We need a throw-away refill tower for 1000 µL pipette tips. Labs that own our reusable 96-tip racks now refill them by hand, which is slow and gets fingers on the tips. I want a full rack load to go in at one push with no hand touching a tip. Plan for 300,000 packs a year. Each holds eight rack loads, 768 tips, because that's the unit labs order in. It has to fit a shelf with 350 mm of headroom, weigh no more than 1.1 kg full, and show at a glance how many loads are left. One push, 40 N at most, must deliver one load and no more. Nothing may drop out when the pack is picked up. A lab with no rack free should still be able to pipette from the first load.

The rack is fixed. It has 8 x 12 holes of 7.3 mm on the 9 mm ANSI/SLAS 4 grid. Its rim is its widest part, 126.8 x 88.8 mm outside and 82 mm above the bench. The hole plate's top is 10 mm below the rim, with 122 x 84 mm open above it and 70 mm free depth below its top. A latch 10 mm wide at the middle of each short side reaches in to 58.5 mm from the centre. Pipette shafts enter a tip by 10 mm and grow from 6.9 mm at the end to 7.15 mm there; an eight-channel pipette pushes on a row with up to 100 N. A tip must take the full 1000 µL below the shaft and be at least 70 mm long. Labs autoclave loaded racks at 121 °C, so whatever ends up on the bench with the tips must stand that.

We have clean-room injection moulding, thermoforming, extrusion, die cutting, welding and sealing, our own toolroom, automated assembly, and the usual resin, sheet, film and carton suppliers.

**Design reasoning**

**Eight loads under 350 mm**

Height comes first. Tips of 70 mm or more, stacked load on load, would need over 560 mm. So the loads must nest, each tip hanging inside the one below. Each load then needs its own carrier: a thin deck with 96 holes, which stays on the rack with its tips.

The rack's plate is 72 mm above the bench. If the lowest load sits at that height and I allow 10 mm above the top mouths, eight loads leave (350 − 82)/8 = 33.5 mm each at most. The lower bound is volume. To nest, a barrel must lose two walls plus clearance in one pitch. With 0.7 mm walls that is 1.4 + 0.3 = 1.7 mm of diameter. At a 20 mm pitch and the same diameters, the tip holds under 900 µL below the shaft. At 28 mm it holds about 1,240 µL. I take 28 mm, and the tower stands 72 + 8 × 28 + 10 = 306 mm high.

**The tip carries the stack**

The barrel drops through a 7.4 mm hole and a shoulder stands on the deck. The socket above it is 26.5 mm long, and the next 1.5 mm deck lies on its mouth. Weight and hand force run from deck to shoulder, socket and mouth, and the points carry nothing. Centred, nested tips clear each other by about 0.15 mm all round, and the mouths set their depth, so they can't wedge.

The barrel tapers from 7.0 to 5.3 mm over one pitch, then a cone runs to a 0.8 mm outlet, 84 mm in all. The points hang 16 mm above the bench. A ring 0.08 mm high, 4 mm below the mouth, narrows the bore to 6.96 mm. The shaft is 7.05 mm there, so the ring stretches and seals.

Tips are most of the mass: about 0.89 g × 768 = 0.68 kg. A 1 mm wall would add roughly a quarter of a kilogram and break the 1.1 kg limit. The 0.7 mm wall is the thinnest our moulding fills. Tips are polypropylene, which stands the autoclave. At 230 million a year they come from many-cavity tools, with every bore tapering toward the point so that the core draws. Only the ring is an undercut, 0.15 mm on the diameter, and must stretch 2% to strip off.

**Letting one deck through**

The user sets a tube holding the stack over an empty rack and presses. Something must hold seven loads on lifting, then pass exactly one. A shutter pulled by hand could do it, but it is a second action and could release more than one load. Instead the tube's four walls ramp inward under the lowest deck it carries. Pressing bows them outward, and they spring back before the next deck arrives.

That rules out a moulded tube. The thinnest wall our moulding fills is 0.7 mm, twice the 0.35 mm I want here. Stiffness in bending goes with the cube of the thickness, so the push would be several times higher. Formed sheet gets down to 0.35 mm. I use clear PET, so the blue decks can be counted.

The guide leaves 0.7 mm a side round a 119 x 81 mm deck. The ramps lean 18° from upright and end 1.2 mm under each edge. With friction of 0.25, push equals side force × tan(18° + 14°), or 0.62 of it. At 40 N the four walls together push back with 64 N, about 16 N an edge.

The stroke ends when the deck lands on the rack's plate. The next deck is then one pitch up, 4 mm above the catches' nose. The nose clears the delivered sockets by over 3 mm, so the walls are free to close. The ramps then stand 0.1 mm off the next deck's edges. A sleeve 0.5 mm tighter touches them, so in assembly the push plate is pressed home; the stack's weight keeps it there.

**Two corners make a sleeve**

I split the tube at two opposite corners into two identical halves, each formed corner up over a roof-shaped tool. U-shaped halves would put seams down the middle of two catch walls and stand those same walls parallel to the draw. Corner up, every face lies at 45°, so ribs and catches release. Sheet of 0.55 mm thins by about √2 on the roof, and a little more in the features, to 0.35 mm. The halves are heat-sealed on 1.2 mm lips.

The panels need stiffness above the catches. Ribs 4.1 mm deep do that, and they slant so that a straight deck edge can't drop into one.

The skirt fits the rack's rim with 0.6 mm a side, and ledges stand on the rim. The points hang about 15 mm above the skirt's lower edge, so the skirt is guiding before they reach the plate. Skirt, guide and hole play add to 1.5 mm; a 2.2 mm point in a 7.3 mm hole has 2.5 mm.

**A base that is also a rack**

A plain closing tray would protect the points, but nobody could pipette from it. I give the base the rack's rim and plate height, so the sleeve fits both. When the sleeve is lifted for the first time, the lowest deck is already below the catches and stays behind, ready to use. The other seven loads refill racks.

The base is a 1.2 mm polypropylene tub with upright flutes. Their tops form steps inside for a perforated tray 4 mm thick. A row of eight tips runs across the tray's short way, a span of about 80 mm, and each line of holes leaves webs of only 1.6 mm. If the middle sags, the middle tips don't seal. Three cross-shaped pillars on the centre line, 27 mm apart, halve that span where they stand. A pillar's top has 14 mm² of area, so even the whole 100 N on one is 7 MPa.

**Closing the top**

Fingers on the top mouths would defeat the purpose, so a ribbed push plate covers all 96. Sprung fingers at its corners click past dimples in the sleeve, which keeps it from falling out of an emptied pack. A centred deck's clipped corners miss those dimples.

The cap stands on an upper ledge and is gripped by fine beads in the collar. It leaves 0.8 mm over the push plate, so while the film holds the cap down, the stack can't come apart if the pack is turned over. Cap, plate, base, tray and decks are all injection-moulded polypropylene with plain draws. At 2.4 million a year, the deck is a flat plate with 96 short core pins.

**Assembly**

Lay the tray in the base. Load tips into the decks and set the first loaded deck on the tray. Seal the sleeve, slide it over the base, and lower the other seven decks in from above. Add the push plate and press it home, add the cap, then wrap. The film holds the base in the skirt during transport; it isn't in the model yet.

**Check against the brief**

- Eight loads, 768 tips: met.
- Shelf, 350 mm: met, 306 mm.
- Mass, 1.1 kg: met, about 900 g.
- Loads visible: met, seven decks through clear walls and the first load by its sockets, 18 mm above the base's rim.
- No hand on a tip: met, by the push plate.
- One load per push: met as drawn; to be tested over the forming scatter.
- Push of 40 N: to be tested. I estimate 18 to 27 N as drawn, and about 37 N in the tightest sleeve. Ramps at 23° would need about 45 N there and miss; at 18° that sleeve comes to 45 × tan 32° / tan 37° = 37 N. The price is that the widest, thinnest one holds about 12 N instead of 14 N, 1.8 times the weight of the stack.
- Nothing drops: to be tested. The stack hangs with 6.6 N; I estimate the catches hold 22 N as drawn, and 12 N in the widest, thinnest sleeve. An upward jerk of 0.8 g, on top of the stack's own weight, would let a load through there, so the forming scatter must shrink unless handling proves gentler. Once the film is off, nothing ties the base to the skirt, so it stays on the bench with the first load.
- Fit on the rack: met as drawn. Forming scatter could take the 0.6 mm skirt gap to 0.1 or 1.1 mm. The deck's end notches clear the latches by 1.5 mm, and the points take 56 of the 70 mm free below the plate's top.
- Pipetting from the first load at 100 N: to be tested. I expect about 17 MPa and 0.5 mm of sag in the tray.
- 1000 µL and 70 mm: met, 1,240 µL and 84 mm.
- Seal on the shaft: to be tested.
- 300,000 packs a year: not shown; cavities and cycle times are still to be worked out.
- Autoclave at 121 °C: everything that stays with the tips is polypropylene, which melts near 160 °C; whether the thin parts keep their shape is to be tested. The PET sleeve can't go in.

Some weak spots stay open. The catches strain by an estimated 2 to 3% as a deck's corners pass, and up to 5% in the tightest sleeve, where PET yields at about 4%; the nose may score there. Before release that sleeve must be ruled out by closer forming, or the catches reshaped. First samples must run all seven refills. The cap's beads grip by only about 0.3 mm, less than forming scatters, so some caps will merely stand on their ledge, and an unwrapped pack must stay upright until taller beads or a closer collar mend that. With both tip diameters 0.1 mm off, the nesting clearance falls to about 0.05 mm. On the last refill the push plate ends 176 mm below the collar, so the reach needs trying with large gloved hands.

design.py (build123d, millimetres) builds the pieces and their assembly, and ends with product, the parts list, where each made piece names the folder of its shop programs. Its other words: bodies: what moves as one, the first standing still; joins: how the copies of a body hold; joints: a tree, each at 0 in the pose drawn; after: joints that move first; holds_by: the pair that keeps a setting, or hand, or load; loose: taken away before the rest moves; flexible: thin and springy; order: each copy with the way it comes from, and how far; show: about six seconds of the product at work; comes_out: pulls right out; bends: pressed aside as the other moves; limbs: a latch, tab or flap that bends as part of its piece; yearly: how many are made in a year; spec: the ratings, loads, sizes and flows of such a product.

FILE: design.py
"""Refill tower for 1000 uL pipette tips: eight nested decks of 96 in a clear dispensing sleeve."""
from math import asin, atan, cos, degrees, radians, sqrt, tan

from build123d import *

# Stack
grid, columns, rows = 9, 12, 8  # ANSI/SLAS 4 well positions, 99 x 63
layers, pitch = 8, 28
hole_d = 7.4
draft, wall = 1, 1.2  # of the mouldings

# Deck
deck_l, deck_w, deck_t, deck_clip, deck_r = 119, 81, 1.5, 6.5, 0.8
notch_w, notch_depth, notch_angle = 15, 2.5, 60  # for the latches of a rack
pad_d, pad_depth, pad_x, pad_y = 3, 0.2, 56.8, 32  # ejector pads
held_z = 100  # lower edge of the second deck, which the catches take up when the sleeve is lifted

# Tip, with its shoulder at z = 0
tip_l, outlet_d, point_bevel = 84, 0.8, 0.3
tip_wall = 0.7  # the thinnest PP wall that fills
socket_h, socket_draft = pitch - deck_t, 0.6
mouth_d = 7.2  # socket for a 1000 uL pipette shaft
collar_h, collar_step = 2, 0.05
seal_z, seal_w, seal_h = socket_h - 4, 1, 0.08  # sealing ring in the socket
barrel_d, cone_d = hole_d - 0.4, 5.3

inside_l, inside_w, sleeve_z, sleeve_top = 128, 90, 28, 283.5
sheet, form_draft, form_r, corner_r = 0.35, 20, 0.8, 1.4  # the wall as formed
lip = 1.2  # the halves are sealed along the edge of two opposite corners, which stand out by so much
seam_at, seam_step = (inside_l + inside_w) / sqrt(8), (inside_l - inside_w) / sqrt(8)  # those corners, along and across their mitres
sunk = 3.8  # sunk fields guide the decks; their mitred edges meet as a thin post at each corner
post_t, post_back, post_draft = 1.8, 0.6, 3  # the hollow in the post of a formed corner
rib_w, rib_proud, rib_r, rib_z, rib_count = 3.6, 0.3, 1.3, 110.5, 7
rib_rise = 2 * pitch / (inside_l + inside_w)  # the ribs meet at the corners and wind on round the tower
rib_start, rib_stop, rib_end_draft = {"side": -13, "end": -13}, -40.5, 50  # the lowest rib of a face and the highest are short
dimple_d, dimple_h, dimple_at = {"side": 5.5, "end": 3.5}, {"side": 0.9, "end": 0.6}, {"side": 55.4, "end": 37}
dimple_count = 6  # the push plate's fingers click past those of the sides; the decks' corners miss all
bead = [(0.4, 31), (0.9, 32), (0.9, 33), (0, 35)]  # all round the skirt: how far out, how high
collar_in, collar_lean = 0.3, 2.5  # the collar leans in and hugs the cap
grip_up, grip_w, grip_h, grip_draft, grips = 5.5, 1.3, 0.35, 48, [(18.5, 30), (48.5, 15)]  # fine beads that hold the cap: middle, length
catch_z, catch_angle, catch_relief = 96, 18, 0.6  # nose of the ramp that runs along all four faces
catch_overlap = 1.2  # under each edge of a deck; the faces bow outward to pass it

# Base, shaped like a rack
skirt_gap = 0.6
base_l, base_w, base_h, base_r, base_draft = inside_l - 2 * skirt_gap, inside_w - 2 * skirt_gap, 82, 5.5, 1.5
band_h, band_step, band_r = 5, 1, 3
slot_pitch, slot_w, slot_h, slot_draft = 37, 2.4, 3.2, 3  # notches in the rim
flute_pitch, flute_w, flute_depth, flute_angle, flute_top = 12.8, 5, 1.6, 50, 66.8
flutes_long, flutes_short, foot_bevel = 9, 6, 1
pillars, pillar_pitch, pillar_w, pillar_t = 3, 3 * grid, 10, 2  # crosses that taper up between the tips and back the tray against a pipette

# Tray: the thick blue plate under the lowest deck, on the steps of the flutes and on the pillars
tray_l, tray_w, tray_top = 121, 83, held_z - pitch
tray_t = tray_top - flute_top - wall
tray_hole_d, tray_rim, tray_skin = 7.4, 1.5, 2  # cored from below between its rim and the holes
feed = (layers - 1) * pitch  # of the push plate, until the sleeve is empty

# Cap
cap_l, cap_w, cap_z, cap_h, cap_r, cap_edge, cap_draft = 127, 89, 274.5, 31, 4, 1.8, 2
cap_rib_t, cap_rib_depth = 1.1, 3.2
cap_lead, cap_lead_angle = 0.7, 30  # the rim's lead-in spreads the collar
gate_d, gate_h, gate_angle = 9, 0.5, 60

# Push plate, as large as a deck, with a spring finger at each corner
plate_t, plate_web_h, plate_z = 1.5, 6, held_z + feed
web_t, web_draft, root_r, bay = 1.3, 0.5, 0.2, 2  # its webs run round bays of 2 x 2 tips
plate_lead, plate_lead_angle, plate_end_w = 0.9, 45, 68  # the lead-in takes it past the sleeve's upper ledge
finger_x, finger_l, finger_w, finger_gap, nib_l, nib_h = 58, 20, 2, 1.5, 5, 0.3
finger_root, finger_y = finger_x - finger_l, (deck_w - finger_gap) / 2 - finger_w
boss_d, boss_h, boss_draft = mouth_d - 0.4, 2.5, 10

UP = (Align.CENTER, Align.CENTER, Align.MIN)
HANG = (Align.CENTER, Align.MAX)


def slope(angle):
    return tan(radians(angle))


def wells():
    return GridLocations(grid, grid, columns, rows)


def make_tip():
    collar_z, point_z = socket_h - collar_h, socket_h - tip_l
    point_r, collar_r = outlet_d / 2 + tip_wall, mouth_d / 2 + tip_wall + collar_step

    def socket(z, out=0):
        return mouth_d / 2 - (socket_h - z) * slope(socket_draft) + out, z

    with BuildPart() as tip:
        with BuildSketch(Plane.XZ):
            outside = [(point_r - point_bevel, point_z), (point_r, point_z + point_bevel), (cone_d / 2, -pitch), (barrel_d / 2, 0),
                       socket(0, tip_wall), socket(collar_z, tip_wall), (collar_r, collar_z), (collar_r, socket_h)]
            bore = [socket(socket_h), socket(seal_z + seal_w / 2), socket(seal_z, -seal_h), socket(seal_z - seal_w / 2),
                    socket(2 * tip_wall), (barrel_d / 2 - tip_wall, 0), (cone_d / 2 - tip_wall, -pitch), (outlet_d / 2, point_z)]
            Polygon(*outside, *bore, align=None)
        revolve(axis=Axis.Z)
    return tip.part


def deck_outline(length, width):
    with BuildSketch() as outline:
        Rectangle(length, width)
        chamfer(outline.vertices(), deck_clip)
        with PolarLocations(length / 2, 2):
            Trapezoid(notch_w, notch_depth, notch_angle, rotation=90, align=(Align.CENTER, Align.MIN), mode=Mode.SUBTRACT)
        fillet(outline.vertices(), deck_r)
    return outline.sketch


def make_deck():
    with BuildPart() as deck:
        extrude(deck_outline(deck_l, deck_w), amount=deck_t, taper=draft)
        with wells():
            Hole(hole_d / 2)
        with BuildSketch(Plane.XY.offset(deck_t)), GridLocations(2 * pad_x, 2 * pad_y, 2, 2):
            Circle(pad_d / 2)
        extrude(amount=-pad_depth, mode=Mode.SUBTRACT)
    return deck.part


def ribs(kind, skin):
    """The ribs of a "side" or "end" face, mitred at the corners. They slant, so that no deck drops into one.
    x runs across the face, y up the tower and z outward from the inside of the skirt."""
    half, angle, height = (inside_l if kind == "side" else inside_w) / 2, atan(rib_rise), sunk + rib_proud + skin
    past, width = half + 2 * sunk, rib_w + 2 * skin * slope(45 - form_draft / 2)
    with BuildPart() as row:
        for k, (left, right) in enumerate([(rib_start[kind], past), *[(-past, past)] * (rib_count - 2), (-past, rib_stop)]):
            x, length = (left + right) / 2, (right - left) / cos(angle) + 2 * skin * slope(45 - rib_end_draft / 2)
            place = Location((x, rib_z + k * pitch + x * rib_rise), degrees(angle))
            with BuildSketch(Plane.XY.offset(-sunk)), Locations(place):
                SlotOverall(length + 2 * height * slope(rib_end_draft), width + 2 * height * slope(form_draft))
            if right - left == 2 * past:
                extrude(amount=height, taper=form_draft)
            else:  # its round end slopes gently
                with BuildSketch(Plane.XY.offset(height - sunk)), Locations(place):
                    SlotOverall(length, width)
                loft(ruled=True)
        fillet(row.edges().group_by(Axis.Z)[-1], rib_r + skin)
        for way in (-1, 1):
            split(bisect_by=Plane((way * half, 0, 0), z_dir=(-way, 0, 1)))
    return row.part


def sleeve_body(skin=0, margin=0):
    """The room inside the sleeve with a skin of that thickness on it, and the features of the two faces that one half has."""
    faces = {"side": Plane.XZ.offset(inside_w / 2), "end": Plane.YZ.offset(inside_l / 2)}
    ledge = slope(form_draft)
    low = base_h - skirt_gap * ledge  # this ledge stands on the base
    high = cap_z + ((inside_l - cap_l) / 2 + cap_lead) * ledge  # the cap stands on this one
    nose = (inside_l - deck_l) / 2 + catch_overlap
    heel, ramp_z = nose - catch_relief, catch_z + (nose - sunk) / slope(catch_angle)
    section = [(-sunk, 0), (-sunk, low - 2 * sunk), (sheet, low + sheet * ledge), (heel, low + heel * ledge), (nose, catch_z), (sunk, ramp_z),
               (sunk, high - sunk * ledge), (-sunk, high + sunk * ledge), (-sunk, cap_z + cap_h)]  # how far in, how high
    collar = [(-collar_in - (z - high + sunk / 2) * slope(collar_lean), z) for z in (high - sunk / 2, sleeve_top + margin)]
    with BuildPart() as body:
        for plane, across, mode in ((Plane.XZ, inside_l, Mode.ADD), (Plane.YZ, inside_w, Mode.INTERSECT)):  # ledges, catches and fields
            with BuildSketch(plane) as waist:
                Polygon(*[(way * (across / 2 - depth), z) for way in (1, -1) for depth, z in section[::way]], align=None)
                fillet([corner for corner in waist.vertices() if abs(corner.X) < across / 2], form_r)
                offset(amount=skin)
            extrude(amount=inside_l, both=True, mode=mode)
        with BuildSketch(Plane((inside_l / 2, -inside_w / 2, low - sunk), x_dir=(-1, -1, 0), z_dir=(0, 0, 1))) as post:
            with Locations((0, skin - post_back)):
                Trapezoid(post_t + 2 * (skin + 2 * nose * slope(post_draft)), 2 * nose, 90 - post_draft, align=HANG)
            fillet(post.vertices().group_by(Axis.Y)[-1], post_t / 2 + skin)
        extrude(amount=high - low + 2 * sunk)
        for kind, face in faces.items():
            with Locations(face):
                add(ribs(kind, skin))
        for out, z in [(bead[0][0], sleeve_z - margin), *bead, (0, base_h), *[(rib_proud + 0.1, z) for z in (catch_z, high - sunk)], *collar]:
            with BuildSketch(Plane.XY.offset(z)):  # skirt, bead, corners and collar
                RectangleRounded(inside_l + 2 * (out + skin), inside_w + 2 * (out + skin), corner_r + skin)
        loft(ruled=True, mode=Mode.INTERSECT)
        with BuildSketch(Plane(faces["side"].location * Location((0, collar[0][1], skin - collar_in), (-collar_lean, 0, 0)))):
            for x, length in grips:
                with Locations([(way * x, cap_z + grip_up - collar[0][1]) for way in (-1, 1)]):
                    SlotOverall(length - skin, grip_w - 2 * skin * slope(45 - grip_draft / 2))
        extrude(amount=-grip_h, taper=grip_draft, mode=Mode.SUBTRACT)
        for kind, face in faces.items():
            height = dimple_h[kind]
            ball_r = (dimple_d[kind] ** 2 / 4 + height ** 2) / (2 * height) - skin
            with Locations(face), Locations([(way * dimple_at[kind], rib_z + k * pitch, skin - sunk - height) for way in (-1, 1) for k in range(dimple_count)]):
                Sphere(ball_r, -90, degrees(asin(height / ball_r - 1)), align=UP, mode=Mode.SUBTRACT)
    return body.part


def beyond_seams(skin=0, reach=lip, margin=0):
    """All that lies behind the two seams, which run along the mitres of opposite corners."""
    far = seam_at + reach
    with BuildPart() as block:
        with BuildSketch(Plane((0, 0, sleeve_z - margin), x_dir=(1, 1, 0), z_dir=(0, 0, 1))):
            Polygon((-far, seam_step - skin), (0, seam_step - skin), (0, -seam_step - skin), (far, -seam_step - skin), (far, far), (-far, far), align=None)
        extrude(amount=sleeve_top - sleeve_z + 2 * margin)
    return block.part


def make_sleeve_half():
    with BuildPart() as half:
        add(sleeve_body(skin=sheet))
        add(beyond_seams(skin=sheet))
        add(beyond_seams(reach=2 * lip, margin=1), mode=Mode.SUBTRACT)
        add(sleeve_body(margin=1), mode=Mode.SUBTRACT)
    return half.part


def tub(inset=0):
    """The outside of the base, or the room that lies so far inside it."""
    def outline(z, step):
        back = inset + step + (base_h - z) * slope(base_draft)
        return RectangleRounded(base_l - 2 * back, base_w - 2 * back, (base_r if step else band_r) - back)

    band_z, step_z = base_h - band_h + inset, flute_top + inset
    with BuildPart() as body:
        for top, bottom, step in ((base_h, band_z, 0), (band_z, step_z, band_step)):
            with BuildSketch(Plane.XY.offset(top)):
                outline(top, step)
            extrude(amount=bottom - top, taper=base_draft)
        with BuildSketch(Plane.XY.offset(step_z)):
            edge = outline(step_z, band_step)
            for turn, across, count in ((0, edge.rectangle_height, flutes_long), (90, edge.width, flutes_short)):
                with PolarLocations(0, 2, turn), Locations((0, -across / 2)), GridLocations(flute_pitch, 0, count, 1):
                    Trapezoid(flute_w + 2 * inset * slope(flute_angle / 2), flute_depth, flute_angle, align=(Align.CENTER, Align.MIN), mode=Mode.SUBTRACT)
        extrude(amount=-flute_top, taper=base_draft)
        chamfer(body.edges().group_by(Axis.Z)[0], foot_bevel - inset / 2)
    return body.part


def notches():
    """The three notches of each long rim, run right across the base."""
    with BuildPart() as bars:
        with BuildSketch(Plane.XZ), Locations((0, base_h)), GridLocations(slot_pitch, 0, 3, 1):
            Trapezoid(slot_w, slot_h, 90 - slot_draft, rotation=180, align=(Align.CENTER, Align.MIN))
        extrude(amount=base_w, both=True)
    return bars.part


def make_base():
    with BuildPart() as base:
        add(tub())
        add(tub(wall), mode=Mode.SUBTRACT)
        add(notches(), mode=Mode.SUBTRACT)
        with BuildSketch(Plane.XY.offset(wall)), GridLocations(pillar_pitch, 0, pillars, 1):
            Rectangle(pillar_w, pillar_t)
            Rectangle(pillar_t, pillar_w)
        extrude(amount=flute_top, taper=web_draft)  # level with the steps of the flutes
    return base.part


def webs(z, height):
    """A grid of webs that stands on a plate at z."""
    opening = bay * grid - web_t + 2 * height * slope(web_draft)
    with BuildPart() as lattice:
        with BuildSketch(Plane.XY.offset(z)):
            RectangleRounded(columns * grid + web_t, rows * grid + web_t, root_r + web_t)
        extrude(amount=height, taper=web_draft)
        with BuildPart(mode=Mode.SUBTRACT) as bays:
            with BuildSketch(Plane.XY.offset(z + height)), GridLocations(bay * grid, bay * grid, columns // bay, rows // bay):
                Rectangle(opening, opening)
            extrude(amount=-height, taper=web_draft)
            fillet(bays.edges() - bays.edges().group_by(Axis.Z)[-1], root_r)
    return lattice.part


def make_tray():
    with BuildPart() as tray:
        extrude(deck_outline(tray_l, tray_w), amount=tray_t, taper=draft)
        with BuildSketch(Plane.XY.offset(tray_t)), GridLocations(0, (tray_w + rows * grid) / 2 - tray_rim, 1, 2):
            SlotOverall((columns - 1) * grid, (tray_w - rows * grid) / 2 - tray_rim - wall)
        extrude(amount=tray_skin - tray_t, taper=draft, mode=Mode.SUBTRACT)
        with BuildSketch(Plane.XY.offset(tray_t)), wells():
            Circle(tray_hole_d / 2)
        extrude(amount=-tray_t, taper=draft, mode=Mode.SUBTRACT)
    return tray.part


def make_push_plate():
    corner_wells = GridLocations((columns - 1) * grid, (rows - 1) * grid, 2, 2)
    with BuildPart() as plate:
        with BuildSketch(Plane.XY.offset(plate_lead)) as outline:
            Rectangle(deck_l, plate_end_w)
            Rectangle(2 * finger_x, deck_w)
            with GridLocations(2 * finger_x - nib_l, deck_w, 2, 2):
                Rectangle(nib_l, 2 * nib_h)
        extrude(amount=plate_t - plate_lead)
        extrude(outline.sketch, amount=-plate_lead, taper=plate_lead_angle)
        with BuildSketch(), GridLocations(2 * finger_x, 2 * finger_y, 2, 2):  # slots free the fingers
            SlotOverall(2 * finger_l, finger_gap)
        extrude(amount=plate_t, mode=Mode.SUBTRACT)
        add(webs(plate_t, plate_web_h))
        with BuildSketch(), corner_wells:  # hollow bosses centre it in the corner tips
            Circle(boss_d / 2)
        extrude(amount=-boss_h, taper=boss_draft)
        with BuildSketch(Plane.XY.offset(plate_t)), corner_wells:
            Circle(boss_d / 2 - wall)
        extrude(amount=wall - plate_t - boss_h, taper=boss_draft, mode=Mode.SUBTRACT)
    return plate.part


def cap_body(inset=0):
    """The outside of the cap, or the room that lies so far inside it."""
    with BuildPart() as body:
        with BuildSketch():
            RectangleRounded(cap_l - 2 * inset, cap_w - 2 * inset, cap_r - inset)
        extrude(amount=cap_h - inset, taper=cap_draft)
        fillet(body.edges().group_by(Axis.Z)[-1], cap_edge - inset)
        with BuildSketch(Plane.XY.offset(cap_h - inset)):  # pad for the gate
            Circle((gate_d - inset) / 2)
        extrude(amount=gate_h, taper=gate_angle)
    return body.part


def make_cap():
    with BuildPart() as cap:
        add(cap_body())
        rim = cap.faces().sort_by(Axis.Z)[0]
        chamfer(rim.edges(), cap_lead, cap_lead / slope(cap_lead_angle), reference=rim)
        with BuildPart(mode=Mode.SUBTRACT):
            add(cap_body(wall))
            with BuildSketch(Plane.XY.offset(cap_h)), GridLocations(slot_pitch, cap_w, 3, 2):  # ribs round the push plate
                Rectangle(cap_rib_t, 2 * cap_rib_depth)
            extrude(amount=grip_up - cap_h, taper=web_draft, mode=Mode.SUBTRACT)
    return cap.part


def chequered(layer):
    return [[tip for n, tip in enumerate(layer) if (n // rows + n) % 2 == k] for k in (0, 1)]


if __name__ == "__main__":
    tip, deck, sleeve_half = make_tip(), make_deck(), make_sleeve_half()
    levels = [tray_top + k * pitch for k in range(layers)]
    assembly = Compound(children=[
        Location() * make_base(),  # Base-1
        Location((0, 0, tray_top), (180, 0, 0)) * make_tray(),  # Tray-1
        *[Pos(0, 0, z) * deck for z in levels],  # Deck
        *[Pos(0, 0, z + deck_t) * well * tip for z in levels for well in wells().locations],  # Tip
        *[Rot(0, 0, turn) * sleeve_half for turn in (0, 180)],  # Sleeve half
        Location((0, 0, plate_z)) * make_push_plate(),  # Push plate-1
        Location((0, 0, cap_z)) * make_cap(),  # Cap-1
    ])

decks = [f"Deck-{k + 1}" for k in range(layers)]
tips = [[f"Tip-{k * columns * rows + n + 1}" for n in range(columns * rows)] for k in range(layers)]
halves = ["Sleeve half-1", "Sleeve half-2"]
frosted, blue, above, cap_lift, drop = "frosted #f2f4f6 plastic", "#1488e8 plastic", [0, 0, 1], 50, 100
product = {
    "name": "Pipette tip refill tower",
    "yearly": 300000,
    "pieces": {
        "Base": {"folder": "base", "material": "PP", "finish": frosted},
        "Tray": {"folder": "tray", "material": "PP", "finish": blue},
        "Deck": {"folder": "deck", "material": "PP", "finish": blue},
        "Tip": {"folder": "tip", "material": "PP", "finish": "translucent #dfe4f7 plastic"},
        "Sleeve half": {"folder": "sleeve_half", "material": "PET", "finish": "clear", "flexible": True},
        "Push plate": {"folder": "push_plate", "material": "PP", "finish": frosted},
        "Cap": {"folder": "cap", "material": "PP", "finish": frosted},
    },
    "bodies": {
        "base": ["Base-1", "Tray-1", decks[0], *tips[0]],
        "sleeve": halves,
        "stack": [*decks[2:], *sum(tips[2:], []), "Push plate-1"],
        "next layer": [decks[1], *tips[1]],
        "cap": ["Cap-1"],
    },
    "joins": [
        [*halves, "weld"],  # heat-sealed along the lips
        ["Tray-1", "Base-1", "rests"],
        [decks[0], "Tray-1", "rests"],
        *[[tip, decks[0], "rests"] for tip in tips[0]],
    ],
    "joints": [
        {"name": "lift", "type": "slide", "on": "base", "moves": "sleeve", "at": [0, 0, base_h], "axis": [0, 0, 1], "range": [0, feed], "loose": True},
        {"name": "open", "type": "slide", "on": "sleeve", "moves": "cap", "at": [0, 0, cap_z], "axis": [0, 0, 1], "range": [0, cap_lift], "comes_out": True, "holds_by": [halves[0], "Cap-1"]},
        {"name": "press", "type": "slide", "on": "sleeve", "moves": "stack", "at": [0, 0, plate_z], "axis": [0, 0, -1], "range": [0, feed], "after": {"lift": feed, "open": cap_lift}, "holds_by": [halves[0], decks[1]]},
        # The catches hold this layer until it is pressed through; then it falls free
        {"name": "deliver", "type": "slide", "on": "stack", "moves": "next layer", "at": [0, 0, held_z], "axis": [0, 0, -1], "range": [0, drop], "after": {"lift": feed, "open": cap_lift, "press": pitch}, "comes_out": True, "holds_by": [halves[0], decks[1]]},
    ],
    "limbs": [  # the fingers give way at the dimples
        {"name": f"finger {k + 1}", "of": "Push plate-1", "at": [x * finger_root, y * (deck_w - finger_w) / 2, plate_t / 2], "axis": [0, 0, -x * y], "range": [0, 3],
         "box": [[end(x * finger_root, x * deck_l / 2), end(y * finger_y, y * inside_w / 2), end(0, plate_t)] for end in (min, max)]}
        for k, (x, y) in enumerate(((1, 1), (-1, 1), (-1, -1), (1, -1)))
    ],
    "bends": [
        *[[half, deck] for half in halves for deck in decks[1:3]],  # the catches, in the first refill; the later decks bend them likewise
        *[[half, "Cap-1"] for half in halves],  # the beads in the collar
    ],
    "order": [
        *[{"group": f"layer {k + 1}", "steps": [{"put": [deck]}, *[{"put": half, "from": above, "travel": tip_l} for half in chequered(layer)]]}
          for k, (deck, layer) in enumerate(zip(decks, tips))],
        {"group": "sleeve", "steps": [{"put": halves[:1]}, {"put": halves[1:], "from": [-1, 1, 0], "travel": 40}]},
        {"put": ["Base-1"]},
        {"put": ["Tray-1"], "from": above, "travel": 40},
        {"put": ["@layer 1"], "from": above, "travel": 80},
        {"put": ["@sleeve"], "from": above, "travel": 80},
        *[{"put": [f"@layer {k + 1}"], "from": above, "travel": sleeve_top - k * pitch} for k in range(1, layers)],
        {"put": ["Push plate-1"], "from": above, "travel": 20},
        {"put": ["Cap-1"], "from": above, "travel": 40},
    ],
    "show": [
        {"move": {"open": cap_lift}, "seconds": 1},
        {"move": {"lift": pitch}, "seconds": 1},
        {"move": {"press": pitch}, "seconds": 1.5},
        {"move": {"lift": pitch + drop, "deliver": drop}, "seconds": 2.5},
    ],
    "spec": {
        "size": [inside_l + 2 * (sheet + bead[1][0]), inside_w + 2 * (sheet + bead[1][0]), cap_z + cap_h + gate_h],
        "grams": 900,
        "loads": [{"joint": "press", "newtons": 40}, {"on": "Tray-1", "newtons": 100, "way": [0, 0, -1]}],  # a refill; a pipette taking up tips
    },
}
